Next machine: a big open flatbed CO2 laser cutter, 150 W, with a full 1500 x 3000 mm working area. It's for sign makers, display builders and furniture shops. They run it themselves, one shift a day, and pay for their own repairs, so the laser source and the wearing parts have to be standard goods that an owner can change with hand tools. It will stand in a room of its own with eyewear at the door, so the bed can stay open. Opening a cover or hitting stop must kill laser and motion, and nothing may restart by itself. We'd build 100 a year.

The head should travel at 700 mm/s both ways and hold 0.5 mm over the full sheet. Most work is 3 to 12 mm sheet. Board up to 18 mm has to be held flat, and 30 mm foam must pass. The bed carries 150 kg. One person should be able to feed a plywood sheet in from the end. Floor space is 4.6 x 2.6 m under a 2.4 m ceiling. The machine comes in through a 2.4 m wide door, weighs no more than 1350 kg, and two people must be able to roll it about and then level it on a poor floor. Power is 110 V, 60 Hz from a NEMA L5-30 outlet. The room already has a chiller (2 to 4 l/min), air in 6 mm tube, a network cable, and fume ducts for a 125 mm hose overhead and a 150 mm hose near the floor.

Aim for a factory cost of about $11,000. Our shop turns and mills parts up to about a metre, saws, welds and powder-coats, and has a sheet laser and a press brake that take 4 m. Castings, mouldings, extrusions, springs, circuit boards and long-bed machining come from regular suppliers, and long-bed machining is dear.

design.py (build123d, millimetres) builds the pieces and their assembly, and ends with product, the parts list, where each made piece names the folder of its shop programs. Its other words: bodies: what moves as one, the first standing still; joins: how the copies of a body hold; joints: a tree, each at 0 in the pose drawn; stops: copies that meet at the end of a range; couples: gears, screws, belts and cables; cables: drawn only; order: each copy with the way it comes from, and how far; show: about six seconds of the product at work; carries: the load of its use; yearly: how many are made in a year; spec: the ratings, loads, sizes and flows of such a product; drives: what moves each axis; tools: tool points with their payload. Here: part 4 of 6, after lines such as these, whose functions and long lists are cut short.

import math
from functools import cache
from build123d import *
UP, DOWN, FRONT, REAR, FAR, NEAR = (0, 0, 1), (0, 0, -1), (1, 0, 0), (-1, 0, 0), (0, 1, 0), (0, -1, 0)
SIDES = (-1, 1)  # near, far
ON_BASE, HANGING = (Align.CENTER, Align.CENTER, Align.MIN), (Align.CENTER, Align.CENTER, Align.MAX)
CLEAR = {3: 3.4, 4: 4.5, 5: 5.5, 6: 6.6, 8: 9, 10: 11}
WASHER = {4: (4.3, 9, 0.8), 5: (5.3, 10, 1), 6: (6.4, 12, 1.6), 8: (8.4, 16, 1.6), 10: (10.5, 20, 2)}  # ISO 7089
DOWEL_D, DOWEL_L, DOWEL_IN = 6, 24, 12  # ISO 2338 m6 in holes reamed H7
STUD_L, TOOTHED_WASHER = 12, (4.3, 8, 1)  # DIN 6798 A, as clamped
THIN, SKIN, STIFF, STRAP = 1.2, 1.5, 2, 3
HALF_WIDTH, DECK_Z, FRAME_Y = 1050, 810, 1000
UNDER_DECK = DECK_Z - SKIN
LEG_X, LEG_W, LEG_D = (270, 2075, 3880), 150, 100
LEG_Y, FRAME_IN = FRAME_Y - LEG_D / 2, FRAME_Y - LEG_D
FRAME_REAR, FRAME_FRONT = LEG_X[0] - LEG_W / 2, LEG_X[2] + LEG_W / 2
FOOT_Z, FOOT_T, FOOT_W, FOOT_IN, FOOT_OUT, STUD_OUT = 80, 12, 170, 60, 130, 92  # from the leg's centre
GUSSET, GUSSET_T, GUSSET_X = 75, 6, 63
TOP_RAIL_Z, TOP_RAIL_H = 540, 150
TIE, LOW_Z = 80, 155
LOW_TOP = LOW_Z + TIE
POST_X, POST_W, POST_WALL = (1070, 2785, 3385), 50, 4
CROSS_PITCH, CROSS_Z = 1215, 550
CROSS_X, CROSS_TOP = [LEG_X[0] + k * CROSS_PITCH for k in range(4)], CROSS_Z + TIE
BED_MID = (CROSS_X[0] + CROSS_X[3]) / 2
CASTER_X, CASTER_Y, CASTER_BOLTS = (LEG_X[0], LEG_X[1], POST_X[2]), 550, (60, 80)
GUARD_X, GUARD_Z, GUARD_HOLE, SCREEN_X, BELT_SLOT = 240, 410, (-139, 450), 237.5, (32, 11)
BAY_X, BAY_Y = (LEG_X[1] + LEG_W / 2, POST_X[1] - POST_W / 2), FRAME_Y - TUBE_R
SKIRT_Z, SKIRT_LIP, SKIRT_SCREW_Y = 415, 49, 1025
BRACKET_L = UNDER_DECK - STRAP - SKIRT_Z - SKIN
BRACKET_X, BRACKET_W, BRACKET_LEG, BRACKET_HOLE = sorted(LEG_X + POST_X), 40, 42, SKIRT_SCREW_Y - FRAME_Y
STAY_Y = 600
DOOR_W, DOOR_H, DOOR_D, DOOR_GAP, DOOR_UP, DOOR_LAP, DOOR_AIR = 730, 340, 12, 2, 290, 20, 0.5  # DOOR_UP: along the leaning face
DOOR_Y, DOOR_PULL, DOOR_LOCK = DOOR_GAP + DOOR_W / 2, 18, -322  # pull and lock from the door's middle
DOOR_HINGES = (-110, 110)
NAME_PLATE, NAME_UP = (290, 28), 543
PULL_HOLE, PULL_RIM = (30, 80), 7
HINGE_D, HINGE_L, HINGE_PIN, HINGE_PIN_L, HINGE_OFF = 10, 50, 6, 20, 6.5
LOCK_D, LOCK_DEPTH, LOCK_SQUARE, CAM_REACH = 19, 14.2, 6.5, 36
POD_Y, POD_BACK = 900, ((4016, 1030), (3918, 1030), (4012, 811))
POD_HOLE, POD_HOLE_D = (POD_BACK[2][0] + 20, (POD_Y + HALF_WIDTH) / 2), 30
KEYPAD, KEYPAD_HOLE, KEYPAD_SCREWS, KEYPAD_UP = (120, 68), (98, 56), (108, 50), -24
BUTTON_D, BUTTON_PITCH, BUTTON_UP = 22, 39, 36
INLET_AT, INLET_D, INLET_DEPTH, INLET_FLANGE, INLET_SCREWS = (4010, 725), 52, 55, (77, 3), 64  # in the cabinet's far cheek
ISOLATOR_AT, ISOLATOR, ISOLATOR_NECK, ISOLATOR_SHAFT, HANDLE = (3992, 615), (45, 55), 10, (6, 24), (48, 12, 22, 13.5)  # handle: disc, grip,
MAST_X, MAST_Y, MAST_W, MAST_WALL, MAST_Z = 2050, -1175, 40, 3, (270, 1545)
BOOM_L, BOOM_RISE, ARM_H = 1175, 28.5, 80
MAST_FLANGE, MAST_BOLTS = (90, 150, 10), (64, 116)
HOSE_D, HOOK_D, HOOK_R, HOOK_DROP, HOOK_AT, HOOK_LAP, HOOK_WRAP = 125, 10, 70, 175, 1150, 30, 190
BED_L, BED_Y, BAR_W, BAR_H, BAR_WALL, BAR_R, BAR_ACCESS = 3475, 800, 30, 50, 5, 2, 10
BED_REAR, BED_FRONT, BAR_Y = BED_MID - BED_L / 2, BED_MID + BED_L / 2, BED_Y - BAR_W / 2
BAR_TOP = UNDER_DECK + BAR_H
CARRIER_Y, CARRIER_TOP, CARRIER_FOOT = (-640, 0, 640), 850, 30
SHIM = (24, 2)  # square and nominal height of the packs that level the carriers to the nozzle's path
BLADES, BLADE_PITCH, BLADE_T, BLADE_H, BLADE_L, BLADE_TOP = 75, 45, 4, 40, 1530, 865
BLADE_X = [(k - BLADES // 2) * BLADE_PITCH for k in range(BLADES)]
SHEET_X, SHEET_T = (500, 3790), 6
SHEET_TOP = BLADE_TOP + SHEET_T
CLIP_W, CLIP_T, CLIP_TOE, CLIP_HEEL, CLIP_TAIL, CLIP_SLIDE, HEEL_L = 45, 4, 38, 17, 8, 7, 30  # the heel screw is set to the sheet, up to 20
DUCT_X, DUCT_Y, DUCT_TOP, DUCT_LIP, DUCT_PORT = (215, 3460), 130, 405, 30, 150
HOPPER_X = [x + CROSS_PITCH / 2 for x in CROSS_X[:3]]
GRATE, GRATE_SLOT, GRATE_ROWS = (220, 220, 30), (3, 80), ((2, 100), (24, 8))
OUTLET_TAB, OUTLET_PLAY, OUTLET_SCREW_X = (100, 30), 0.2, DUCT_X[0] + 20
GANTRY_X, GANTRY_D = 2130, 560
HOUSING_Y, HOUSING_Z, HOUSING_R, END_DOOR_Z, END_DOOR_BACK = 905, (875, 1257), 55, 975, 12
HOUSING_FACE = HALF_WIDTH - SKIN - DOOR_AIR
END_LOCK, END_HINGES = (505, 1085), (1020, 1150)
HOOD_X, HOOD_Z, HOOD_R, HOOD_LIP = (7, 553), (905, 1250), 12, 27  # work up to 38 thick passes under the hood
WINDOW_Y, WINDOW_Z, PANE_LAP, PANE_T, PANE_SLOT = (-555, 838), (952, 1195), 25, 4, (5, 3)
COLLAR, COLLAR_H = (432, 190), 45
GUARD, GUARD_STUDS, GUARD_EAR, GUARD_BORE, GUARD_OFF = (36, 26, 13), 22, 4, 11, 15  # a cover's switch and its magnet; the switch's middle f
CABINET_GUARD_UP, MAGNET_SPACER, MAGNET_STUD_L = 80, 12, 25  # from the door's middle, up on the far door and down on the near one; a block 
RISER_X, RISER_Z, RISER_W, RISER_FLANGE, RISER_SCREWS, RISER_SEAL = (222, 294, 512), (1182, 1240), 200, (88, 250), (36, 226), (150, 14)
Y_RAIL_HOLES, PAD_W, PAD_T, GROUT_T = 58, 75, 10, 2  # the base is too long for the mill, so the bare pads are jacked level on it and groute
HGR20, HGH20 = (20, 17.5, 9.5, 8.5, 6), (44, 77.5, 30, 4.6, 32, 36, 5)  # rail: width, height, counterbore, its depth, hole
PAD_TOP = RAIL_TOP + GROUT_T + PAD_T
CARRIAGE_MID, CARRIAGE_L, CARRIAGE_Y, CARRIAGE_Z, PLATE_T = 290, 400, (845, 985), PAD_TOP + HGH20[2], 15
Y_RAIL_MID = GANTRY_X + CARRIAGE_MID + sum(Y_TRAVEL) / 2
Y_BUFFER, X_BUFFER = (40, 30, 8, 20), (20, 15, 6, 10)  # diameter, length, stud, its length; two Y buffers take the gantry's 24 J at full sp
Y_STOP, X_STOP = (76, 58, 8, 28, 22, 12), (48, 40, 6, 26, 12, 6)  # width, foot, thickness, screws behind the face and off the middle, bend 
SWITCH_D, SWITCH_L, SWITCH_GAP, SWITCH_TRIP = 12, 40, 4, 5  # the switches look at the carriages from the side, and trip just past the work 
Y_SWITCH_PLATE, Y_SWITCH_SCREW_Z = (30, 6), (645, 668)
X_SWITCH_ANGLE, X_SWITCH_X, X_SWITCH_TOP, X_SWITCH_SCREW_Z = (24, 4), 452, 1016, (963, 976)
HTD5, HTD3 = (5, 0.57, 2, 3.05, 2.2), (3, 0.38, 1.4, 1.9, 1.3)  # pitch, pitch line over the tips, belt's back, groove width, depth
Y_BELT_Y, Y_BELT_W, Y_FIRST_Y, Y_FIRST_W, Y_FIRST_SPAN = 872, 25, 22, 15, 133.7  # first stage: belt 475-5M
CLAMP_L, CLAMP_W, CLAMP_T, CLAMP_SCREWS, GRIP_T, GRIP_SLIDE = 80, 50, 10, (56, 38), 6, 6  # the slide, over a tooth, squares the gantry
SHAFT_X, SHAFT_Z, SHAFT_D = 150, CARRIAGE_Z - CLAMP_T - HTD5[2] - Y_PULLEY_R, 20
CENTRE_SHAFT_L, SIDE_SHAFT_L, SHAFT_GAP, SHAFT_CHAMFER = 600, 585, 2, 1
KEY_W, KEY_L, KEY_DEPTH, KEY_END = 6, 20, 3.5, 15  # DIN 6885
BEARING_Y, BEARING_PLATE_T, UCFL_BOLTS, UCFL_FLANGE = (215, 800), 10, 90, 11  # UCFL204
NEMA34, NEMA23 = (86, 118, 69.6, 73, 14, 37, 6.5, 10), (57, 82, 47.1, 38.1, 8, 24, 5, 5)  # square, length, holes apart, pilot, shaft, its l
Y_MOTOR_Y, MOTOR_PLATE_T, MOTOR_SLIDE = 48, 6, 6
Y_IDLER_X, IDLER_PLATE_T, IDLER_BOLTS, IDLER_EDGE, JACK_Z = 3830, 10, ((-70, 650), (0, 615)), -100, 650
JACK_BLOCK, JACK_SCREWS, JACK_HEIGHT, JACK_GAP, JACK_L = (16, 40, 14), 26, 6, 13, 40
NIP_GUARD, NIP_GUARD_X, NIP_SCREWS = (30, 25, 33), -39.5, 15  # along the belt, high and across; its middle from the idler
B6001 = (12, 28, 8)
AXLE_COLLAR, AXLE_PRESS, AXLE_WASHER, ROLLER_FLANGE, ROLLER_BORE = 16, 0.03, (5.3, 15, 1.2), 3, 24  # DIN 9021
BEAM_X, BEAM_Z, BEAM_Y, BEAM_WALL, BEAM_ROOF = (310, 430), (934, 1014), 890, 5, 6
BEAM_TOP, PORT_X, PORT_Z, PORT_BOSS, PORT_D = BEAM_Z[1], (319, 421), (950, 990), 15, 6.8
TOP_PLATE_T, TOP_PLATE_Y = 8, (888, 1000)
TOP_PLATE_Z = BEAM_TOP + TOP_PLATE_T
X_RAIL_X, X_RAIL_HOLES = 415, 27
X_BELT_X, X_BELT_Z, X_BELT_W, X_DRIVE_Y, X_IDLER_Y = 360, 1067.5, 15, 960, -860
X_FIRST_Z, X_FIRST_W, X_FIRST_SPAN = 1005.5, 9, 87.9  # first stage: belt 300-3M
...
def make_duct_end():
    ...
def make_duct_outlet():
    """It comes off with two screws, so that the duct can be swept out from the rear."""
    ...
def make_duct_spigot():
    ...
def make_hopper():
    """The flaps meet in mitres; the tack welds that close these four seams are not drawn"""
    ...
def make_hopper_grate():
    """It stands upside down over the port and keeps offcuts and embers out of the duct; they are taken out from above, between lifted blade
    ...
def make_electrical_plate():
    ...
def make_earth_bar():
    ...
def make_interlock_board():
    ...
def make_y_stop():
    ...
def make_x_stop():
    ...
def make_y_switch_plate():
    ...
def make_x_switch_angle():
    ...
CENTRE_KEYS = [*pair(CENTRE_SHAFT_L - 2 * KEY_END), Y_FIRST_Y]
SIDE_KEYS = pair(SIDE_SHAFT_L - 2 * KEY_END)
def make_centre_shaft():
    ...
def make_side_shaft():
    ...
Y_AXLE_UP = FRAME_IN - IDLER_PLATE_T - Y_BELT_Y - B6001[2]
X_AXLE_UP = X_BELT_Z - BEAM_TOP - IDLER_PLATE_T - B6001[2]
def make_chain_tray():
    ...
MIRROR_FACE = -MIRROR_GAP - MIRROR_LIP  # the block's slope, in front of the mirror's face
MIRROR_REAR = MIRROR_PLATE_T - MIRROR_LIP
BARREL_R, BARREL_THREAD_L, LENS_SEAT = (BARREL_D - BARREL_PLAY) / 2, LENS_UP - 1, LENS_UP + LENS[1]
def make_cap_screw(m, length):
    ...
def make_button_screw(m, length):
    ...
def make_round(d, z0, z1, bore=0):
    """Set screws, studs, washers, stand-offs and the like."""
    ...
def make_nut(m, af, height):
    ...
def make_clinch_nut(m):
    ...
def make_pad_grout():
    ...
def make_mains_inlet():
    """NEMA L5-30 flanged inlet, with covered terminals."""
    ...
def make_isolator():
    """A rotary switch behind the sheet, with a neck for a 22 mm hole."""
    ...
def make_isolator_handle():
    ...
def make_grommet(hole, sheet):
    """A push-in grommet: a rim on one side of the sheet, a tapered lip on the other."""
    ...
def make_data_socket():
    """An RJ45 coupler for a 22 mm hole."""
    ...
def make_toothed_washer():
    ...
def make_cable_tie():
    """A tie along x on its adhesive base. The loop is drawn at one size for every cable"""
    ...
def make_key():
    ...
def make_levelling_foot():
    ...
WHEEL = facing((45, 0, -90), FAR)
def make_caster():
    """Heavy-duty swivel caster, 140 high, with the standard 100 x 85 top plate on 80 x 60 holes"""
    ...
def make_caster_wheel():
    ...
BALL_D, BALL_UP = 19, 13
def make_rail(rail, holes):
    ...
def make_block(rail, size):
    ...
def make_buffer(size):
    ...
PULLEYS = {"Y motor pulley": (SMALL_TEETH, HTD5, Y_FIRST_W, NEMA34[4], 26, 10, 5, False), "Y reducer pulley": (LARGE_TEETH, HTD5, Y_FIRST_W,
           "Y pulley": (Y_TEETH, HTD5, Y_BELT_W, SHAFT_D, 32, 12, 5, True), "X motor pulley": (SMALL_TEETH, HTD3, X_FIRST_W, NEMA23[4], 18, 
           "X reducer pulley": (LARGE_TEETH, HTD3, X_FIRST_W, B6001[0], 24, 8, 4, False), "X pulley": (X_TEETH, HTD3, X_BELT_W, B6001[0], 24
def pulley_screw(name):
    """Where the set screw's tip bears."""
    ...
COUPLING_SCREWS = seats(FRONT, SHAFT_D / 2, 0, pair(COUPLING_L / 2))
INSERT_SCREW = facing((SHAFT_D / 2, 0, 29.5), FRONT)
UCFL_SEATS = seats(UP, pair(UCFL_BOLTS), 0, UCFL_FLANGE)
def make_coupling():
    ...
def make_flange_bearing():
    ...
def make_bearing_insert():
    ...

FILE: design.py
def make_drag_chain(size, lower, upper):
    """Two runs along +x and the bend between them, with a window and a joint at each link. The links are drawn as one"""
    width, height, radius, pitch = size
    mid, side = Pos(0, 0, radius + height / 2), width / 12

    def band(depth):
        with BuildSketch(Plane(mid * Plane.XZ.location)) as sketch:
            Circle(radius + depth / 2)
            Circle(radius - depth / 2, mode=Mode.SUBTRACT)
            split(bisect_by=Plane.ZY)
            for y, length in ((-radius, lower), (radius, upper)):
                with Locations((0, y)):
                    Rectangle(length, depth, align=(Align.MIN, Align.CENTER))
        return sketch.sketch

    turns = round(math.pi * radius / pitch)
    links = [*[mid * Pos((k + 0.5) * pitch, 0, -radius) for k in range(int((lower - 40) / pitch))],
             *[mid * Pos((k + 0.5) * pitch, 0, radius) * Rot(0, 180, 0) for k in range(int((upper - 40) / pitch))],
             *[mid * Rot(0, (k + 0.5) * 180 / turns, 0) * Pos(0, 0, -radius) for k in range(turns)]]
    with BuildPart() as chain:
        extrude(band(height), width / 2, both=True)
        extrude(band(height - 4), width / 2 - side, both=True, mode=Mode.SUBTRACT)
        with Locations(*links):
            Box(0.5 * pitch, width - 2 * side, height + 4, mode=Mode.SUBTRACT)
        with Locations(*raised(links, height / 4)):
            Box(0.12 * pitch, width, 0.6 * height, mode=Mode.SUBTRACT)
        block((lower - 40, lower), pair(width - 2 * side), (2, height), Mode.SUBTRACT)
        drill(CLEAR[4], 2, chain_seats(lower))
    return chain.part


def make_chain_end(size):
    """The bracket that is pinned to the side of a drag chain's last link."""
    length, foot, height, m = size
    with BuildPart() as bracket:
        extrude(folded([(0, height), (0, 0), (foot, 0)], STIFF, Plane.YZ), length / 2, both=True)
        drill(CLEAR[m], STIFF, chain_end_seats(size))
    return bracket.part


TUBE_NECK, TUBE_CAP, TUBE_PORT = (36, 70), (42, 25), 48  # diameter and length; ports from the ends


def make_laser_tube():
    """Gas jacket, water jacket and bore, along z from the output end."""
    with BuildPart() as tube:
        boss(TUBE_D, TUBE_NECK[1], TUBE_L - TUBE_NECK[1])
        fillet(tube.edges().filter_by(GeomType.CIRCLE), 12)
        boss(TUBE_D - 5, TUBE_NECK[1] + 14, TUBE_L - TUBE_NECK[1] - 14, mode=Mode.SUBTRACT)
        boss(TUBE_NECK[0], TUBE_CAP[1], TUBE_L - TUBE_CAP[1])
        drill(12, TUBE_L, Pos(0, 0, TUBE_L))
        for z, way in ((TUBE_PORT, NEAR), (TUBE_L - TUBE_PORT, FAR)):
            boss(8, 12, 40, facing((0, 0, z), way))  # water
            boss(4, 12, 34, facing((0, 0, z), FRONT))  # electrode
    return tube.part


def make_electrode_boot():
    """It grips the electrode's pin and the lead; z from the tube's axis."""
    with BuildPart() as boot:
        turned([(1.9, 19), (8, 19), (8, 40), (4, 46), (2.5, 46), (2.5, 34), (1.9, 34)])
    return boot.part


def make_tube_end():
    with BuildPart() as cap:
        boss(TUBE_CAP[0], 0, TUBE_CAP[1])
        for z in (6, 12, 18):
            add(make_round(TUBE_CAP[0], z, z + 2, TUBE_CAP[0] - 4), mode=Mode.SUBTRACT)
        drill(14, 6, facing((0, 0, 0), DOWN))
    return cap.part


def unit_terminals(size):
    return seats(UP, row(int(size[0] / 14), 10), pair(size[1] - 16), size[2] - 10)


def module_terminals(size):
    return seats(UP, row(int(size[0] / 14), 14), pair(size[1] - 9), size[2] - 16)


def make_unit(size):
    """A boxed electrical unit with two mounting ears, cooling slots and a terminal strip at each end."""
    w, h, d = size
    with BuildPart() as unit:
        block(pair(w), pair(h + 2 * UNIT_EAR), (0, STIFF))
        block(pair(w), pair(h), (0, d))
        with Locations(*seats(UP, row(int(w / 12), 10), 0, d)):
            Box(4, h - 60, 3, align=HANGING, mode=Mode.SUBTRACT)
        for s in SIDES:
            block(pair(w - 12), (s * (h / 2 - 16), s * h / 2), (d - 10, d), Mode.SUBTRACT)
        drill(4, 4, unit_terminals(size))
        drill(CLEAR[4], STIFF, unit_seats(size))
    return unit.part


def make_din_rail():
    """EN 60715, 35 x 7.5."""
    with BuildPart() as rail:
        extrude(folded([(-17.5, 6.5), (-13.5, 6.5, 0.5), (-13.5, 0, 0.5), (13.5, 0, 0.5), (13.5, 6.5, 0.5), (17.5, 6.5)], 1, Plane.YZ), DIN_L / 2, both=True)
        drill(CLEAR[4], 1, seats(UP, pair(DIN_SCREWS), 0, 1))
    return rail.part


def make_module(size):
    """Switchgear that clips to the 35 mm rail."""
    w, h, d = size
    with BuildPart() as module:
        block(pair(w), pair(h), (4, d - 16))
        block(pair(w), pair(min(h - 16, 45)), (4, d))
        block(pair(w), pair(35.1), (6.45, 7.5), Mode.SUBTRACT)
        block(pair(w), pair(33.8), (4, 7.5), Mode.SUBTRACT)
        drill(4, 4, module_terminals(size))
    return module.part


def make_keypad():
    with BuildPart() as keypad:
        extrude(plate(pair(KEYPAD[0]), pair(KEYPAD[1]), 4), 4)
        extrude(plate(pair(KEYPAD_HOLE[0] - 1), pair(KEYPAD_HOLE[1] - 1), 2), -22)
        windows(50, 38, 1, 1, Pos(-20, 0, 4))
        with Locations(*seats(UP, row(3, 12, 29), row(4, 11), 4)):
            Box(9, 8, 1, align=ON_BASE)
        drill(CLEAR[3], 4, seats(UP, pair(KEYPAD_SCREWS[0]), pair(KEYPAD_SCREWS[1]), 4))
    return keypad.part


def make_panel_switch():
    """The body of a 22 mm panel device."""
    with BuildPart() as body:
        turned([(0, -42), (10, -42), (10, -14), (BUTTON_D / 2, -14), (BUTTON_D / 2, 0), (15, 0), (15, 8), (7, 8), (7, -4), (0, -4)])
    return body.part


def make_mushroom():
    with BuildPart() as button:
        turned([(0, -4), (7, -4), (7, 14), (20, 14), (20, 24, 5), (0, 27)])
    return button.part


def make_start_button():
    with BuildPart() as button:
        turned([(0, -4), (7, -4), (7, 9, 1), (0, 9)])
    return button.part


def make_switch_key():
    with BuildPart() as key:
        boss(14, -4, 9)
        extrude(outline([(-4, 9), (4, 9), (11, 20, 5), (8, 32, 5), (-8, 32, 5), (-11, 20, 5)], Plane.XZ), 1, both=True)
    return key.part


def make_bulkhead(body=0):
    """A hose union for a 16 mm hole; with a body it holds the flow contact."""
    with BuildPart() as union:
        turned([(2.5, -34), (4, -34), (4, -14), (8, -14), (8, 0), (12, 0), (12, 6 + body), (4, 6 + body), (4, 26 + body), (2.5, 26 + body)])
        hexagon(22, 0, 6)
        drill(5, 6, Pos(0, 0, 6))
    return union.part


def make_air_union():
    """A bulkhead for a 16 mm hole, with a push-in socket for 6 mm tube at each end."""
    with BuildPart() as union:
        hexagon(22, 0, 6)
        turned([(0, -34), (6.5, -34), (6.5, -14), (8, -14), (8, 0), (6.5, 0), (6.5, 16), (0, 16)])
        drill(4, 50, Pos(0, 0, 16))
        drill(6.1, 16, [Pos(0, 0, 16), facing((0, 0, -34), DOWN)])
    return union.part


def make_water_clip():
    """The clip and the cuff of the hose on an 8 mm barb are drawn as one"""
    with BuildPart() as clip:
        add(make_round(12, 0, 7, 8))
        block((5, 9), pair(4), (0, 7))
    return clip.part


def make_air_elbow():
    """G1/8 along -z, for 6 mm tube along +y."""
    with BuildPart() as elbow:
        boss(G_EIGHTH[0], -6, 0)
        hexagon(12, 0, 5)
        boss(11, 5, 23)
        boss(12, -6, 18, facing((0, 0, 18), FAR))
        drill(4, 24, facing((0, 0, -6), DOWN))
        drill(6.1, 20, facing((0, 18, 18), FAR))
    return elbow.part


def make_pull():
    """A flush pull that snaps into sheet."""
    w, h = PULL_HOLE
    with BuildPart() as pull:
        extrude(plate(pair(w + 2 * PULL_RIM), pair(h + 2 * PULL_RIM), 12), 2)
        extrude(plate(pair(w - 0.2), pair(h - 0.2), 6), -10)
        for s in SIDES:
            extrude(outline([(s * (w / 2 - 0.5), -THIN), (s * (w / 2 - 0.5), -6), (s * (w / 2 + 0.5), -THIN)][::s], Plane.XZ), 8, both=True)
        windows(w - 3, h - 3, 4.5, 10.5, Pos(0, 0, 2))
    return pull.part


def hinge_half(z0, z1):
    """A barrel with a welding lug toward +x."""
    boss(HINGE_D, z0, z1)
    block((0, HINGE_OFF), pair(HINGE_D - 1), (z0, z1))


def make_hinge_pin():
    with BuildPart() as half:
        hinge_half(-HINGE_L, 0)
        boss(HINGE_PIN - 0.1, 0, HINGE_PIN_L)
    return half.part


def make_hinge_socket():
    with BuildPart() as half:
        hinge_half(0, HINGE_L)
        boss(HINGE_PIN, 0, HINGE_PIN_L + 2, mode=Mode.SUBTRACT)
    return half.part


def make_lock_body():
    with BuildPart() as body:
        turned([(6, -11), (LOCK_D / 2, -11), (LOCK_D / 2, 0), (12.5, 0), (12.5, 2), (11, 3.5), (7.5, 3.5), (7.5, 1), (6, 1)])
    return body.part


def make_lock_plug():
    with BuildPart() as plug:
        turned([(0, -LOCK_DEPTH), (7.5, -LOCK_DEPTH), (7.5, -11.05), (5.95, -11.05), (5.95, 1.05), (7.4, 1.05), (7.4, 3.5), (0, 3.5)])
        block(pair(LOCK_SQUARE), pair(LOCK_SQUARE), (-LOCK_DEPTH - STIFF + 0.2, -LOCK_DEPTH))
        block(pair(1.5), pair(8), (0, 3.5), Mode.SUBTRACT)
        drill(4, 10, facing((0, 0, -LOCK_DEPTH - STIFF), DOWN))
    return plug.part


def make_hose_clamp():
    """Drawn tight on the collar, without the hose's cuff between them"""
    with BuildPart() as clamp:
        add(make_round(HOSE_D + 3, 0, 12, HOSE_D - 1))
        block(pair(22), (-HOSE_D / 2 - 10, -HOSE_D / 2 - 0.5), (0, 12))
        hexagon(7, 0, 8, at=facing((11, -HOSE_D / 2 - 6, 6), FRONT))
    return clamp.part


def make_work_sheet():
    with BuildPart() as sheet:
        Box(SHEET_X[1] - SHEET_X[0], BLADE_L, SHEET_T, align=ON_BASE)
    return sheet.part


# Where the copies stand: near side before far, rear before front

def gantry(places):
    return on(GANTRY, places)


def far_and_turned(x, y, z):
    """A place on the far side, after the same turned half round to the near side."""
    return [Pos(x, -y, z) * Rot(0, 0, 180), Pos(x, y, z)]


def gantry_ends(y0, y1):
    """A flat or symmetric piece between y0 and y1, on both sides."""
    return gantry([Pos(0, -y0 - y1, 0), Pos()])


def on_shaft(y, s):
    """A place on the cross shaft, z along s times y, and y up."""
    return facing((SHAFT_X, y, SHAFT_Z), (0, s, 0), (-s, 0, 0))


HERE, FLIP = [Pos()], Rot(180, 0, 0)
LEG_AT = [Pos(x, s * LEG_Y, FOOT_Z) * Rot(0, 0, 90 - 90 * s) for s in SIDES for x in LEG_X]
SIDE_SHAFT_Y = (CENTRE_SHAFT_L + SIDE_SHAFT_L) / 2 + SHAFT_GAP
SHAFTS = [Pos(SHAFT_X, y, SHAFT_Z) * Rot(0, 0, 90) for y in (-SIDE_SHAFT_Y, 0, SIDE_SHAFT_Y)]
COUPLINGS = [on_shaft(s * (CENTRE_SHAFT_L + SHAFT_GAP) / 2, s) for s in SIDES]
INSERTS = [on_shaft(s * (y + BEARING_PLATE_T), s) for s in SIDES for y in BEARING_Y]
PULLEY_AT = {"Y motor pulley": [facing((SHAFT_X, Y_FIRST_Y, SHAFT_Z - Y_FIRST_SPAN), FAR)], "Y reducer pulley": [on_shaft(Y_FIRST_Y, -1)],
             "Y pulley": [on_shaft(s * Y_BELT_Y, -s) for s in SIDES], "X motor pulley": gantry(Pos(X_BELT_X - X_FIRST_SPAN, X_DRIVE_Y, X_FIRST_Z)),
             "X reducer pulley": gantry(Pos(X_BELT_X, X_DRIVE_Y, X_FIRST_Z) * FLIP), "X pulley": gantry(Pos(X_BELT_X, X_DRIVE_Y, X_BELT_Z))}
Y_AXLES = [facing((Y_IDLER_X, s * (FRAME_IN - IDLER_PLATE_T), SHAFT_Z), (0, -s, 0)) for s in SIDES]
NIP_GUARDS = on(Y_AXLES, Pos(NIP_GUARD_X, 0, 0))
X_AXLE = gantry(Pos(X_BELT_X, X_IDLER_Y, BEAM_TOP + IDLER_PLATE_T))

ROLLERS = raised(Y_AXLES, Y_AXLE_UP + B6001[2]) + raised(X_AXLE, X_AXLE_UP + B6001[2])
BEARINGS = [*on(ROLLERS, [Pos(0, 0, -B6001[2]), Pos()]), *gantry(on(X_DRIVE, [Pos(0, 0, B6001[2] + X_SPACER_L), Pos()]))]
JACKS = Y_JACKS + gantry(X_JACK)
STOPS = Y_STOPS + gantry(X_STOPS)
Y_SWITCHES = on(Y_SWITCH_PLATES, seats(NEAR, 0, CARRIAGE_Y[1] + SWITCH_GAP - FRAME_Y, Y_SWITCH_Z))  # at their faces
X_SWITCHES = on(X_SWITCH_ANGLES, seats(UP, X_SWITCH_X, 0, HEAD_Z - SWITCH_GAP))
GUARDS = gantry(LID_GUARDS[:2] + both(DOOR_GUARD) + LID_GUARDS[2:]) + CABINET_GUARDS
MAGNETS = gantry(LID_MAGNETS[:2] + both(DOOR_MAGNET) + LID_MAGNETS[2:]) + CABINET_MAGNETS
GUARD_UNITS = [at * Pos(0, 0, t) for at, t in zip(GUARDS + MAGNETS, [SKIN] * 7 + [THIN, THIN, SKIN, SKIN, THIN] + [THIN + MAGNET_SPACER] * 2)]
LIFT_SCREWS = DOOR_LIFT_SCREWS + gantry(both(END_LIFT_SCREW))
CARRIERS = seats(UP, BED_MID, CARRIER_Y, 0)
ISOLATOR_HANDLE = raised(ISOLATOR_SEAT, ISOLATOR_SHAFT[1] - SKIN - HANDLE[3])
AXLE_ENDS = raised(ROLLERS, B6001[2])
MIRRORS = gantry(on(MIRROR_BLOCKS, SLOPE))
ADJUSTER_AT, SPRING_AT = (on(MIRRORS, [Pos(x, y, MIRROR_REAR) for x, y in spots]) for spots in (ADJUSTERS, SPRINGS))
BARREL = gantry(Pos(LENS_X, 0, BARREL_Z))
TUBE = gantry(facing((TUBE_X, TUBE_END, LIGHT_Z), FAR))
SADDLES = gantry([Pos(TUBE_X, y, LIGHT_Z) for y in STAND_Y])
STAND_SLOT_SCREWS = on(SADDLES, seats(FAR, pair(STAND_SCREWS), SADDLE_T / 2 + STRAP, STAND_SLOT_Z - LIGHT_Z))
DOORS = [FACE * Pos(s * DOOR_Y, DOOR_UP, DOOR_AIR + DOOR_D) * Rot(0, 0, 90 - 90 * s) for s in SIDES]  # on the outer face
LOCKS = [*on(DOORS, Pos(DOOR_LOCK, 0, 0) * Rot(0, 0, 180)), *gantry(both(seats(FAR, END_LOCK[0], HALF_WIDTH, END_LOCK[1])))]
DOOR_AXES = [(s, (s * (DOOR_GAP + DOOR_W + HINGE_OFF), DOOR_UP + up, HINGE_OFF)) for s in SIDES for up in DOOR_HINGES]
END_AXES = [(s, (GANTRY_X - HINGE_OFF, s * (HALF_WIDTH - SKIN - HINGE_OFF), z)) for s in SIDES for z in END_HINGES]
HINGE_PINS = [FACE * facing(p, FAR, DOWN) for _, p in DOOR_AXES] + [facing(p, UP, FRONT) for _, p in END_AXES]
HINGE_SOCKETS = [FACE * facing(p, FAR, (-s, 0, 0)) for s, p in DOOR_AXES] + [facing(p, UP, (0, s, 0)) for s, p in END_AXES]
CAMS = raised(LOCKS, -LOCK_DEPTH)
FLOW_SWITCH = behind(SERVICE["water out"], STIFF)
BRACKETS = [facing((x, s * FRAME_Y, SKIRT_Z + SKIN), (0, s, 0), UP) for s in SIDES for x in BRACKET_X]
EARTH_STUDS = [*CHIN_EARTHS, *behind(on(DOORS, Pos(DOOR_EARTH, 0, 0)), 0), *gantry(SHELF_EARTHS + HOOD_EARTH + LID_EARTH)]
STUD_FACES = [at * Pos(0, 0, t) for at, t in zip(EARTH_STUDS, (SKIN, SKIN, SKIN, THIN, THIN, STIFF, STIFF, STIFF, SKIN, SKIN, THIN))]
EARTH_FACES = [*on(PANEL * Pos(*EARTH_AT), EARTH_TERMINALS), FRAME_EARTH]
TUBE_PORTS = (TUBE_PORT, TUBE_L - TUBE_PORT)

PLACES = {
    "Foot plate": LEG_AT, "Leg": LEG_AT[:1] + LEG_AT[2:], "Mast leg": LEG_AT[1:2], "Gusset": on(LEG_AT, seats(UP, pair(2 * GUSSET_X), LEG_D / 2, 0)),
    "Low rail": seats(UP, pair(LEG_X[1] - LEG_X[0], LEG_X[1]), pair(2 * FRAME_Y - TIE), LOW_Z + TIE / 2),
    "Frame post": [Pos(x, s * (FRAME_Y - POST_W / 2), LOW_TOP) * Rot(0, 0, 90 - 90 * s) for s in SIDES for x in POST_X],
    "Leg tie": seats(UP, CASTER_X[:2], 0, LOW_Z + TIE / 2), "Rail tie": seats(UP, CASTER_X[2], 0, LOW_Z + TIE / 2), "Front tie": seats(UP, CROSS_X[3], 0, LOW_Z + TIE / 2),
    "Bay panel": [Pos(0, STIFF - 2 * BAY_Y, 0)], "Service panel": HERE, "Near top rail": HERE, "Far top rail": HERE,
    "Cross member": seats(UP, CROSS_X[:3], 0, CROSS_Z + TIE / 2), "Front member": seats(UP, CROSS_X[3], 0, CROSS_Z + TIE / 2),
    "Rail cap": [facing((x, y, TOP_RAIL_Z + TOP_RAIL_H / 2), way) for y in pair(2 * LEG_Y) for x, way in ((FRAME_REAR, REAR), (FRAME_FRONT, FRONT))],
    "Rail pad": PADS, "Pad screw": on(PADS, PAD_SEATS), "Pad jack screw": on(PADS, PAD_JACKS), "Pad grout": PADS,
    "Bearing bracket": seats(UP, SHAFT_X, [-y - BEARING_PLATE_T for y in BEARING_Y] + list(BEARING_Y), SHAFT_Z), "Y motor plate": [Y_MOTOR],
    "Skirt bracket": BRACKETS, "Bracket nut": on(BRACKETS, seats(FRONT, STRAP, 0, BRACKET_HOLE) + seats(REAR, BRACKET_L - STRAP, 0, BRACKET_HOLE)),
    "Stay nut": behind(STAY_SCREWS, SKIN + STRAP), "Drive guard": HERE, "Drive screen": HERE, "Front screen": HERE, "Caster pad": CASTERS,
    "Cover stay": [facing((SKIN, s * STAY_Y, CROSS_Z + TIE / 2), FAR, FRONT) for s in SIDES],
    "Levelling foot": on(LEG_AT, Pos(0, STUD_OUT, -FOOT_Z)), "Foot nut": behind(on(LEG_AT, Pos(0, STUD_OUT, 0)), FOOT_T),
    "Caster": CASTERS, "Caster wheel": on(CASTERS, WHEEL), "Caster screw": on(CASTERS, CASTER_SEATS),

    "Electrical plate": [PANEL], **{name: [PANEL * Pos(y, 0, 0)] for name, (y, _) in (UNITS | MODULES).items()}, "DIN rail": [PANEL * Pos(DIN_AT, 0, 0)],
    "Unit screw": on(PANEL, UNIT_SCREWS + DIN_SEATS) + gantry(SUPPLY_SCREWS), "Earth bar": [PANEL * Pos(*EARTH_AT)],
    "Earth bar screw": on(PANEL * Pos(*EARTH_AT), EARTH_FIXINGS), "Standoff": raised(on(PANEL, BOARD_SEATS), -STRAP),
    "Interlock board": [PANEL * Pos(*BOARD_AT, STANDOFF_L - STRAP)], "Board screw": raised(on(PANEL, BOARD_SEATS), STANDOFF_L - STRAP + BOARD[2]), "Panel screw": PANEL_SCREWS,
    "Plate nut": on(PANEL, behind(UNIT_SCREWS, STIFF + STRAP) + behind(DIN_SEATS, 1 + STRAP) + behind(on(Pos(*EARTH_AT), EARTH_FIXINGS), EARTH_BAR[2] + STRAP)),
    "Earth stud": EARTH_STUDS, "Toothed washer": STUD_FACES + EARTH_FACES, "Earth nut": raised(STUD_FACES, TOOTHED_WASHER[2]), "Earth screw": raised(EARTH_FACES, TOOTHED_WASHER[2]),
    "Cable tie": [*seats(DOWN, BAY_TIE_X, SIGNAL_LANE_Y, TOP_RAIL_Z), *seats(FAR, SIDE_TIE_X, FRAME_Y, SKIRT_LANE_Z),
                  *seats(NEAR, SIDE_TIE_X, -DUCT_Y, DUCT_LANE_Z), *gantry([facing((x, y, SHELF_TOP), UP, FAR) for x in SHELF_LANE_X for y in SHELF_TIE_Y])],
    "Hose union": [SERVICE["water in"]], "Air union": [SERVICE["air"]], "Flow switch": FLOW_SWITCH, "Data socket": [SERVICE["data"]],
    "Mains inlet": [INLET], "Inlet screw": on(INLET, INLET_SEATS), "Inlet nut": behind(on(INLET, INLET_SEATS), INLET_FLANGE[1] + SKIN),
    "Isolator": raised(ISOLATOR_SEAT, -SKIN), "Isolator handle": ISOLATOR_HANDLE, "Handle screw": raised(ISOLATOR_HANDLE, HANDLE[2]),
    "Water clip": [*behind(SERVICE["water in"], 22), *raised(FLOW_SWITCH, 54), *raised(on(TUBE, [facing((0, 0, z), way) for z, way in zip(TUBE_PORTS, (NEAR, FAR))]), 28)],
    "Union nut": behind([SERVICE["water in"], SERVICE["air"], *FLOW_SWITCH], STIFF),
    "Large grommet": [PANEL * Pos(*PANEL_HOLES[0][:2])], "Small grommet": [PANEL * Pos(*PANEL_HOLES[1][:2]), *seats(REAR, GUARD_X, *GUARD_HOLE)],
    "Pod grommet": seats(DOWN, *POD_HOLE, UNDER_DECK),

    "Duct floor": HERE, "Duct": HERE, "Duct end": seats(FRONT, DUCT_X[1], 0, (LOW_TOP + DUCT_TOP) / 2), "Duct outlet": [OUTLET],
    "Duct spigot": raised(OUTLET, THIN), "Duct screw": DUCT_SCREWS, "Outlet screw": OUTLET_SCREWS, "Outlet nut": behind(OUTLET_SCREWS, 2 * THIN + OUTLET_PLAY),
    "Hopper grate": seats(DOWN, HOPPER_X, 0, DUCT_TOP + THIN + GRATE[2]),
    "Hopper": seats(UP, HOPPER_X, 0, DUCT_TOP), "Hopper screw": on(seats(UP, HOPPER_X, 0, 0), HOPPER_SEATS), "Chain tray": HERE, "Tray screw": TRAY_SCREWS,
    "Tray nut": behind(Y_CHAIN_FOOT, 2 + STIFF),

    "Y rail": seats(UP, Y_RAIL_MID, pair(2 * LEG_Y), PAD_TOP), "Y rail screw": both(Y_RAIL_SCREWS), "Y block": gantry(both(Y_BLOCKS)),
    "Y stop": STOPS[:4], "X stop": STOPS[4:], "Stop screw": on(STOPS[:4], stop_seats(Y_STOP)) + on(STOPS[4:], stop_seats(X_STOP)),
    "Y buffer": on(STOPS[:4], seats(FRONT, 0, 0, Y_STOP_UP)), "Buffer": on(STOPS[4:], seats(FRONT, 0, 0, X_STOP_UP)), "Limit switch": Y_SWITCHES + gantry(X_SWITCHES),
    "Y switch plate": Y_SWITCH_PLATES, "X switch angle": gantry(X_SWITCH_ANGLES), "Switch screw": on(Y_SWITCH_PLATES, Y_SWITCH_SEATS) + gantry(on(X_SWITCH_ANGLES, X_SWITCH_SEATS)),
    "Switch nut": on(Y_SWITCH_PLATES, seats(FAR, 0, Y_SWITCH_PLATE[1], Y_SWITCH_Z)) + gantry(on(X_SWITCH_ANGLES, seats(DOWN, X_SWITCH_X, 0, X_SWITCH_TOP - X_SWITCH_ANGLE[1]))),
    "Centre shaft": SHAFTS[1:2], "Side shaft": SHAFTS[::2], "Coupling": COUPLINGS, "Flange bearing": INSERTS, "Bearing insert": INSERTS,
    "Key": [home * Pos(x, 0, SHAFT_D / 2 - KEY_DEPTH) for home, keys in zip(SHAFTS, (SIDE_KEYS, CENTRE_KEYS, SIDE_KEYS)) for x in keys], **PULLEY_AT,
    "Y set screw": raised([*[at for name in list(PULLEYS)[:3] for at in on(PULLEY_AT[name], pulley_screw(name))], *on(COUPLINGS, COUPLING_SCREWS), *on(INSERTS, INSERT_SCREW)], 6),
    "Bearing washer": on(INSERTS, UCFL_SEATS), "Bearing screw": raised(on(INSERTS, UCFL_SEATS), WASHER[10][2]), "Y motor": [Y_MOTOR], "Y motor shaft": [Y_MOTOR],
    "Y motor washer": Y_MOTOR_SCREWS, "Y motor nut": raised(Y_MOTOR_SCREWS, WASHER[6][2]), "Y motor screw": behind(Y_MOTOR_SCREWS, MOTOR_PLATE_T + NEMA34[7]),
    "Spare belt": [facing((SHAFT_X, Y_FIRST_W / 2 - BEARING_Y[0], SHAFT_Z), FAR, DOWN)],
    "Belt hanger": seats(UP, SHAFT_X, -BEARING_Y[0], SHAFT_Z), "Hanger screw": on(seats(UP, SHAFT_X, -BEARING_Y[0], SHAFT_Z), HANGER_SEATS),
    "Y reducer belt": [facing((SHAFT_X, Y_FIRST_Y, SHAFT_Z), FAR, DOWN)], "Y belt": seats(FAR, SHAFT_X, pair(2 * Y_BELT_Y), SHAFT_Z),
    "Y idler plate": seats(UP, Y_IDLER_X, (IDLER_PLATE_T - FRAME_IN, FRAME_IN), SHAFT_Z), "Y idler axle": Y_AXLES, "Y idler": ROLLERS[:2],
    "Nip guard": NIP_GUARDS, "Nip guard screw": on(NIP_GUARDS, NIP_SEATS),
    "Bearing inner": BEARINGS, "Bearing outer": BEARINGS, "Axle washer": AXLE_ENDS, "Axle screw": raised(AXLE_ENDS, AXLE_WASHER[2]),
    "Y idler washer": both(Y_IDLER_SCREWS), "Y idler screw": raised(both(Y_IDLER_SCREWS), WASHER[8][2]),
    "Jack block": JACKS, "Jack block screw": on(JACKS, JACK_SEATS), "Jack screw": on(JACKS, seats(REAR, JACK_GAP - JACK_L, 0, JACK_HEIGHT)),
    "Y chain": [Y_CHAIN_AT], "X chain": gantry(X_CHAIN_AT), "Y chain end": gantry(Y_CHAIN_END_AT), "X chain end": gantry(X_CHAIN_END_AT),
    "Chain screw": Y_CHAIN_FOOT + gantry(X_CHAIN_FOOT + X_CHAIN_HEAD),

    "Carriage plate": gantry(on(Pos(CARRIAGE_MID, 0, CARRIAGE_Z + PLATE_T / 2), [FLIP, Pos()])), "End plate": gantry_ends(BEAM_Y, BEAM_Y + PLATE_T),
    "Dowel": gantry(raised(both(FOOT_PINS) + both(BEAM_PINS), -DOWEL_IN) + raised(both(TOP_PINS)[:2], TOP_PLATE_T - DOWEL_L)),
    "End plate screw": gantry(both(END_FOOT_SEATS)), "Y block screw": gantry(both(Y_BLOCK_SCREWS)),
    "Y clamp block": gantry(seats(UP, CARRIAGE_MID, pair(2 * Y_BELT_Y), CARRIAGE_Z - CLAMP_T)),
    "Y grip plate": gantry(seats(UP, CARRIAGE_MID, pair(2 * Y_BELT_Y), CARRIAGE_Z - CLAMP_T - HTD5[2])),
    "Y clamp washer": gantry(both(Y_CLAMP_SCREWS)), "Y clamp screw": gantry(raised(both(Y_CLAMP_SCREWS), WASHER[4][2])), "Cable guide": [GANTRY], "Guide screw": gantry(GUIDE_SCREWS),
    "Chain end screw": gantry(Y_CHAIN_HEAD), "Beam": [GANTRY], "Beam screw": gantry(both(BEAM_SCREWS)),
    "X rail": gantry(facing((X_RAIL_X, 0, BEAM_TOP), UP, FAR)), "X rail screw": gantry(X_RAIL_SCREWS), "X block": gantry(facing((X_RAIL_X, 0, BEAM_TOP), UP, FAR)),
    "X drive plate": [GANTRY], "Optics plate": [GANTRY], "Top plate screw": gantry(both(END_TOP_SEATS)[:3] + END_TOP_SEATS[1:]),
    "X cartridge": gantry(X_DRIVE), "Cartridge screw": gantry(on(X_DRIVE, CARTRIDGE_SEATS)), "X shaft": gantry(X_DRIVE),
    "X spacer": gantry(on(X_DRIVE, [Pos(0, 0, B6001[2]), Pos(0, 0, -X_SPACER_L)])),
    "X set screw": raised([at for name in list(PULLEYS)[3:] for at in on(PULLEY_AT[name], pulley_screw(name))], 5),
    "X motor": gantry(X_MOTOR), "X motor shaft": gantry(X_MOTOR), "X motor washer": gantry(X_MOTOR_SCREWS), "X motor nut": gantry(raised(X_MOTOR_SCREWS, WASHER[4][2])),
    "X motor screw": gantry(behind(X_MOTOR_SCREWS, TOP_PLATE_T + NEMA23[7])), "Arm nut": gantry(behind(X_CHAIN_HEAD, STIFF + STRAP)),
    "X reducer belt": gantry(facing((X_BELT_X, X_DRIVE_Y, X_FIRST_Z), UP, REAR)), "X belt": gantry(facing((X_BELT_X, X_DRIVE_Y, X_BELT_Z), UP, NEAR)),
    "X idler plate": raised(X_AXLE, -IDLER_PLATE_T), "X idler axle": X_AXLE, "X idler": ROLLERS[2:],
    "Slot washer": gantry(X_IDLER_SEATS + on(MIRROR_FEET, MIRROR_FOOT_SEATS)) + STAND_SLOT_SCREWS,
    "Slot screw": raised(gantry(X_IDLER_SEATS + on(MIRROR_FEET, MIRROR_FOOT_SEATS)) + STAND_SLOT_SCREWS, WASHER[5][2]),

    "Head plate": [GANTRY], "X block screw": gantry(X_BLOCK_SCREWS), "X clamp post": [GANTRY], "X chain arm": [GANTRY], "X post screw": gantry(X_POST_SCREWS),
    "X grip plate": gantry(facing((X_POST_X - HTD3[2], 0, X_BELT_Z), FRONT)), "X grip screw": gantry(X_GRIP_SEATS),
    "Sleeve": gantry(SLEEVE), "Sleeve screw": gantry(on(SLEEVE, SLEEVE_SEATS)), "Thumb screw": gantry(seats(NEAR, LENS_X, -BARREL_R, HEAD_Z - SLEEVE_L + THUMB_UP)),
    "Lens barrel": BARREL, "Nozzle": BARREL, "Lens": raised(BARREL, LENS_UP), "Lens O-ring": raised(BARREL, LENS_UP - ORING_SQUEEZED / 2),
    "Lens ring": behind(BARREL, ORING_SQUEEZED - LENS_UP), "Air elbow": on(BARREL, seats(FRONT, NOZZLE_D / 2, 0, -AIR_DOWN)),
    "Pointer": gantry(Pos(*POINTER, HEAD_TOP)), "Pointer screw": gantry(seats(FRONT, POINTER[0] + POINTER_D / 2 + 6, POINTER[1], HEAD_Z + HEAD_T / 2)),
    "Mirror foot": gantry(raised(MIRROR_FEET, TOP_PLATE_Z)), "Mirror foot screw": gantry(on(MIRROR_FEET, MIRROR_SIDE_SEATS)), "Mirror block": gantry(MIRROR_BLOCKS),
    "Mirror plate": MIRRORS, "Mirror": MIRRORS, "Mirror ring": raised(MIRRORS, MIRROR[1]), "Adjuster": raised(ADJUSTER_AT, MIRROR_FACE - MIRROR_REAR),
    "Adjuster nut": ADJUSTER_AT, "Mirror spring": SPRING_AT, "Spring screw": raised(SPRING_AT, SPRING_L),

    "Tube shelf": [GANTRY], "Shelf screw": gantry(SHELF_SCREWS + both(SHELF_TAB_SCREWS)), "Tube stand": gantry(STANDS), "Stand screw": gantry(on(STANDS, STAND_SEATS)),
    "Tube saddle": SADDLES, "Tube cap": SADDLES, "Tube liner": on(SADDLES, facing((0, 0, 0), FAR)), "Cap screw": on(SADDLES, seats(UP, pair(SADDLE_SCREWS), 0, SADDLE_EAR + 0.5)),
    "Laser tube": TUBE, "Tube end": on(TUBE, [Pos(), Pos(0, 0, TUBE_L) * FLIP]), "Laser supply": gantry(Pos(*SUPPLY_AT, SHELF_TOP)),
    "Terminal box": gantry(Pos(*JUNCTION_AT, SHELF_TOP)), "Electrode boot": on(TUBE, seats(FRONT, 0, 0, TUBE_PORTS)),
    "Shelf nut": gantry(behind(SUPPLY_SCREWS, 2 * STIFF) + behind(on(STANDS, STAND_SEATS), STRAP + STIFF) + behind(HOOD_REAR_SCREWS, SKIN + STIFF)
                        + behind(on(RISER, RISER_SEATS), 2 * STIFF) + behind(SUCTION_SCREWS[0], THIN + STIFF)),
    "Suction duct": [GANTRY], "Suction screw": gantry(SUCTION_SCREWS[0] + SUCTION_SCREWS[1]), "Riser flange": gantry(RISER), "Riser screw": gantry(on(RISER, RISER_SEATS)),

    "Riser side": gantry(seats(UP, 0, pair(RISER_W - THIN, COLLAR[1] - THIN / 2), 0)), "Riser back": gantry(Pos(0, COLLAR[1], 0)), "Riser front": gantry(Pos(0, COLLAR[1], 0)),
    "Riser seal": gantry(seats(DOWN, *COLLAR, HOOD_Z[1])),

    "Housing wall": gantry_ends(HOUSING_Y, HOUSING_Y + SKIN), "Near housing wrap": [GANTRY], "Housing wrap": [GANTRY],
    "Housing floor": gantry_ends(HOUSING_Y + SKIN, HOUSING_FACE - SKIN), "Housing face": gantry_ends(HOUSING_FACE - SKIN, HOUSING_FACE),
    "End door": gantry_ends(HALF_WIDTH - SKIN, HALF_WIDTH),
    "Housing nut": gantry(both(behind(HOUSING_SCREWS, PLATE_T + SKIN))), "Housing screw": gantry(both(HOUSING_SCREWS)),
    "Hood": [GANTRY], "Hood tab screw": gantry(both(HOOD_TAB_SCREWS)), "Hood tab nut": gantry(both(behind(HOOD_TAB_SCREWS, 2 * SKIN))), "Hood rear screw": gantry(HOOD_REAR_SCREWS),
    "Window": [GANTRY], "Window stud": gantry(PANE_STUDS), "Window washer": gantry(raised(PANE_STUDS, SKIN + PANE_T)), "Window nut": gantry(raised(PANE_STUDS, SKIN + PANE_T + WASHER[4][2])),
    "Tube lid": [GANTRY], "Head lid": [GANTRY], "Lid nut": gantry(behind(TUBE_LID_SCREWS + HEAD_LID_SCREWS + HATCH_SCREWS, THIN + SKIN)),
    "Lid screw": gantry(TUBE_LID_SCREWS + HEAD_LID_SCREWS), "Focus hatch": [GANTRY], "Hatch screw": gantry(HATCH_SCREWS),
    "Hose collar": gantry(Pos(*COLLAR, HOOD_Z[1] + THIN)), "Hose clamp": gantry(Pos(*COLLAR, HOOD_Z[1] + 6)),
    "Guard switch": GUARD_UNITS[:7], "Guard magnet": GUARD_UNITS[7:], "Guard stud": on((GUARDS + MAGNETS)[:12], GUARD_SEATS), "Guard nut": raised(on(GUARD_UNITS, GUARD_SEATS), GUARD_EAR),
    "Magnet stud": on(CABINET_MAGNETS, GUARD_SEATS), "Magnet spacer": raised(CABINET_MAGNETS, THIN),
    "Pull": on(DOORS, Pos(DOOR_PULL, 0, 0)) + gantry(LID_PULLS[0] + LID_PULLS[1]),

    "Deck strip": far_and_turned(BED_MID, 0, 0), "Blade carrier": CARRIERS, "Carrier shim": raised(on(CARRIERS, CARRIER_SEATS), -STRAP - SHIM[1]),
    "Bed screw": both(STRIP_SCREWS), "Carrier screw": on(CARRIERS, CARRIER_SEATS), "Blade": seats(UP, [BED_MID + x for x in BLADE_X], 0, BLADE_TOP - BLADE_H),
    "Side bar": far_and_turned(BED_MID, -BAR_Y, BAR_TOP - BAR_H / 2)[::-1], "End bar": [facing((x, 0, BAR_TOP - BAR_H / 2), UP, (0, s, 0)) for s, x in zip(SIDES, END_BAR_X)], "Bar screw": both(BAR_SEATS),
    "Bar plug": both(seats(FAR, END_BAR_X, BED_Y, BAR_TOP - BAR_H / 2)), "Strip nut": both(behind(DECK_SCREWS, SKIN + STRAP) + behind(BAR_SEATS, BAR_WALL + STRAP)),
    "Work sheet": [Pos(sum(SHEET_X) / 2, 0, BLADE_TOP)], "Hold-down": CLIPS, "Hold-down screw": raised(CLIPS, CLIP_T),
    "Heel screw": on(CLIPS, Pos(-CLIP_HEEL, 0, BAR_TOP + HEEL_L - SHEET_TOP)),
    "Near slot cover": HERE, "Far slot cover": HERE, "Skirt": [Pos(0, s * HALF_WIDTH, (DECK_Z + SKIRT_Z) / 2) * Rot(90 - 90 * s, 0, 0) for s in SIDES],
    "Skirt screw": both(SKIRT_SCREWS), "Rear cover": HERE, "Cover screw": both(DECK_SCREWS) + STAY_SCREWS + CHIN_SCREWS,

    "Front panel": HERE, "Near cheek": HERE, "Far cheek": HERE, "Name plate": [FACE * Pos(0, NAME_UP, 0)], "Front door": on(DOORS, FLIP),
    "Hinge pin": HINGE_PINS, "Hinge socket": HINGE_SOCKETS, "Lock body": LOCKS, "Lock plug": LOCKS, "Lock nut": behind(LOCKS[:2], THIN) + behind(LOCKS[2:], SKIN),
    "Lift stop screw": LIFT_SCREWS, "Lift stop nut": behind(LIFT_SCREWS, SKIN), "Door catch": CATCHES, "Catch screw": behind(CATCHES, SKIN),
    "Flat cam": CAMS[:2], "Cranked cam": CAMS[2:], "Cam washer": behind(CAMS, STIFF), "Cam screw": raised(behind(CAMS, STIFF), WASHER[4][2]),
    "Ball cup": BALLS, "Ball": raised(BALLS, BALL_UP), "Ball screw": on(BALLS, BALL_SEATS),
    "Pod side": seats(UP, 0, (POD_Y, HALF_WIDTH - STIFF), 0), "Pod back": HERE, "Pod front": HERE, "Key panel": [POD], "Key panel screw": on(POD, KEY_SEATS),
    "Keypad": [POD * Pos(0, KEYPAD_UP, STIFF)], "Keypad screw": on(POD, KEYPAD_SEATS), "Key switch": on(POD, BUTTON_SEATS[0]), "Switch key": on(POD, BUTTON_SEATS[0]),
    "Start switch": on(POD, BUTTON_SEATS[1]), "Start button": on(POD, BUTTON_SEATS[1]), "Stop switch": on(POD, BUTTON_SEATS[2]), "Stop button": on(POD, BUTTON_SEATS[2]),
    "Panel nut": behind([*on(POD, BUTTON_SEATS), SERVICE["data"]], STIFF) + [ISOLATOR_SEAT],
    "Pod nut": behind(on(POD, KEY_SEATS), 2 * STIFF), "Keypad nut": behind(on(POD, KEYPAD_SEATS), 4 + STIFF),

    "Mast flange": seats(NEAR, MAST_X, -FRAME_Y, MAST_Z[0] + ARM_H / 2), "Mast arm": seats(NEAR, MAST_X, -FRAME_Y - MAST_FLANGE[2], MAST_Z[0] + ARM_H / 2),
    "Mast": [Pos(MAST_X, MAST_Y, MAST_Z[0])], "Boom": [BOOM], "Hose hook": [HOOK * Pos((MAST_W + HOOK_D) / 2, 0, 0)], "Mast screw": MAST_SCREWS,
    "Post plug": [facing((MAST_X, MAST_Y, MAST_Z[0]), DOWN), BOOM * Pos(0, 0, BOOM_L)],
}


def placed(name, shape):
    return [at * shape for at in PLACES[name]]


if __name__ == "__main__":
    assembly = Compound(children=[
        *placed("Foot plate", make_foot_plate()),  # Foot plate
        *placed("Leg", make_leg()),  # Leg
        *placed("Mast leg", make_mast_leg()),  # Mast leg
        *placed("Gusset", make_gusset()),  # Gusset
        *placed("Low rail", make_low_rail()),  # Low rail
        *placed("Frame post", make_frame_post()),  # Frame post
        *placed("Leg tie", make_leg_tie()),  # Leg tie
        *placed("Rail tie", make_rail_tie()),  # Rail tie
        *placed("Front tie", make_front_tie()),  # Front tie
        *placed("Bay panel", make_bay_panel()),  # Bay panel
        *placed("Service panel", make_service_panel()),  # Service panel
        *placed("Near top rail", make_near_top_rail()),  # Near top rail
        *placed("Far top rail", make_far_top_rail()),  # Far top rail
        *placed("Cross member", make_cross_member()),  # Cross member
        *placed("Front member", make_front_member()),  # Front member
        *placed("Rail cap", make_rail_cap()),  # Rail cap
        *placed("Rail pad", make_rail_pad()),  # Rail pad
        *placed("Pad screw", make_cap_screw(6, 20)),  # Pad screw
        *placed("Pad jack screw", make_round(6, -PAD_T - GROUT_T, 0)),  # Pad jack screw
        *placed("Pad grout", make_pad_grout()),  # Pad grout
        *placed("Bearing bracket", make_bearing_bracket()),  # Bearing bracket
        *placed("Y motor plate", make_y_motor_plate()),  # Y motor plate
        *placed("Skirt bracket", make_skirt_bracket()),  # Skirt bracket
        *placed("Bracket nut", make_clinch_nut(5)),  # Bracket nut
        *placed("Stay nut", make_clinch_nut(5)),  # Stay nut
        *placed("Drive guard", make_drive_guard()),  # Drive guard
        *placed("Drive screen", make_drive_screen()),  # Drive screen
        *placed("Front screen", make_front_screen()),  # Front screen
        *placed("Caster pad", make_caster_pad()),  # Caster pad
        *placed("Cover stay", make_cover_stay()),  # Cover stay
        *placed("Levelling foot", make_levelling_foot()),  # Levelling foot
        *placed("Foot nut", make_nut(20, 30, 18)),  # Foot nut
        *placed("Caster", make_caster()),  # Caster
        *placed("Caster wheel", make_caster_wheel()),  # Caster wheel
        *placed("Caster screw", make_cap_screw(8, 12)),  # Caster screw
        *placed("Electrical plate", make_electrical_plate()),  # Electrical plate
        *placed("Line filter", make_unit(UNITS["Line filter"][1])),  # Line filter
        *placed("Motor supply", make_unit(UNITS["Motor supply"][1])),  # Motor supply
        *placed("Control supply", make_unit(UNITS["Control supply"][1])),  # Control supply
        *placed("Y driver", make_unit(UNITS["Y driver"][1])),  # Y driver
        *placed("X driver", make_unit(UNITS["X driver"][1])),  # X driver
        *placed("Controller", make_unit(UNITS["Controller"][1])),  # Controller
        *placed("Terminal row", make_module(MODULES["Terminal row"][1])),  # Terminal row
        *placed("Breaker", make_module(MODULES["Breaker"][1])),  # Breaker
        *placed("Control breaker", make_module(BRANCH)),  # Control breaker
        *placed("Laser breaker", make_module(BRANCH)),  # Laser breaker
        *placed("Motor breaker", make_module(BRANCH)),  # Motor breaker
        *placed("Contactor", make_module(MODULES["Contactor"][1])),  # Contactor
        *placed("DIN rail", make_din_rail()),  # DIN rail
        *placed("Unit screw", make_button_screw(4, 8)),  # Unit screw
        *placed("Earth bar", make_earth_bar()),  # Earth bar
        *placed("Earth bar screw", make_cap_screw(4, 16)),  # Earth bar screw
        *placed("Standoff", make_round(4.2, 0, STANDOFF_L, 3)),  # Standoff
        *placed("Interlock board", make_interlock_board()),  # Interlock board
        *placed("Board screw", make_button_screw(3, 6)),  # Board screw
        *placed("Panel screw", make_button_screw(5, 10)),  # Panel screw
        *placed("Plate nut", make_clinch_nut(4)),  # Plate nut
        *placed("Earth stud", make_round(4, 0, STUD_L)),  # Earth stud
        *placed("Toothed washer", make_toothed_washer()),  # Toothed washer
        *placed("Earth nut", make_nut(4, 7, 3.2)),  # Earth nut
        *placed("Earth screw", make_button_screw(4, 8)),  # Earth screw
        *placed("Cable tie", make_cable_tie()),  # Cable tie
        *placed("Hose union", make_bulkhead()),  # Hose union
        *placed("Air union", make_air_union()),  # Air union
        *placed("Flow switch", make_bulkhead(40)),  # Flow switch
        *placed("Mains inlet", make_mains_inlet()),  # Mains inlet
        *placed("Inlet screw", make_button_screw(4, 8)),  # Inlet screw
        *placed("Inlet nut", make_clinch_nut(4)),  # Inlet nut
        *placed("Isolator", make_isolator()),  # Isolator
        *placed("Isolator handle", make_isolator_handle()),  # Isolator handle
        *placed("Handle screw", make_button_screw(3, 16)),  # Handle screw
        *placed("Data socket", make_data_socket()),  # Data socket
        *placed("Water clip", make_water_clip()),  # Water clip
        *placed("Union nut", make_nut(16, 24, 8)),  # Union nut
        *placed("Large grommet", make_grommet(PANEL_HOLES[0][2], STRAP)),  # Large grommet
        *placed("Small grommet", make_grommet(PANEL_HOLES[1][2], STRAP)),  # Small grommet
        *placed("Pod grommet", make_grommet(POD_HOLE_D, SKIN)),  # Pod grommet
        *placed("Duct floor", make_duct_floor()),  # Duct floor
        *placed("Duct", make_duct()),  # Duct
        *placed("Duct end", make_duct_end()),  # Duct end
        *placed("Duct outlet", make_duct_outlet()),  # Duct outlet
        *placed("Duct spigot", make_duct_spigot()),  # Duct spigot
        *placed("Duct screw", make_button_screw(5, 10)),  # Duct screw
        *placed("Outlet screw", make_button_screw(4, 8)),  # Outlet screw
        *placed("Outlet nut", make_clinch_nut(4)),  # Outlet nut
        *placed("Hopper", make_hopper()),  # Hopper
        *placed("Hopper screw", make_button_screw(5, 10)),  # Hopper screw
        *placed("Hopper grate", make_hopper_grate()),  # Hopper grate
        *placed("Chain tray", make_chain_tray()),  # Chain tray
        *placed("Tray screw", make_button_screw(5, 10)),  # Tray screw
        *placed("Tray nut", make_clinch_nut(4)),  # Tray nut
        *placed("Y rail", make_rail(HGR20, Y_RAIL_HOLES)),  # Y rail
        *placed("Y rail screw", make_cap_screw(5, 16)),  # Y rail screw
        *placed("Y block", make_block(HGR20, HGH20)),  # Y block
        *placed("Y stop", make_y_stop()),  # Y stop
        *placed("X stop", make_x_stop()),  # X stop
        *placed("Stop screw", make_cap_screw(6, 16)),  # Stop screw
        *placed("Y buffer", make_buffer(Y_BUFFER)),  # Y buffer
        *placed("Buffer", make_buffer(X_BUFFER)),  # Buffer
        *placed("Y switch plate", make_y_switch_plate()),  # Y switch plate
        *placed("X switch angle", make_x_switch_angle()),  # X switch angle
        *placed("Switch screw", make_cap_screw(5, 12)),  # Switch screw
        *placed("Limit switch", make_round(SWITCH_D, -SWITCH_L, 0)),  # Limit switch
        *placed("Switch nut", make_nut(12, 18, 6)),  # Switch nut
        *placed("Centre shaft", make_centre_shaft()),  # Centre shaft
        *placed("Side shaft", make_side_shaft()),  # Side shaft
        *placed("Coupling", make_coupling()),  # Coupling
        *placed("Flange bearing", make_flange_bearing()),  # Flange bearing
        *placed("Bearing insert", make_bearing_insert()),  # Bearing insert
        *placed("Key", make_key()),  # Key
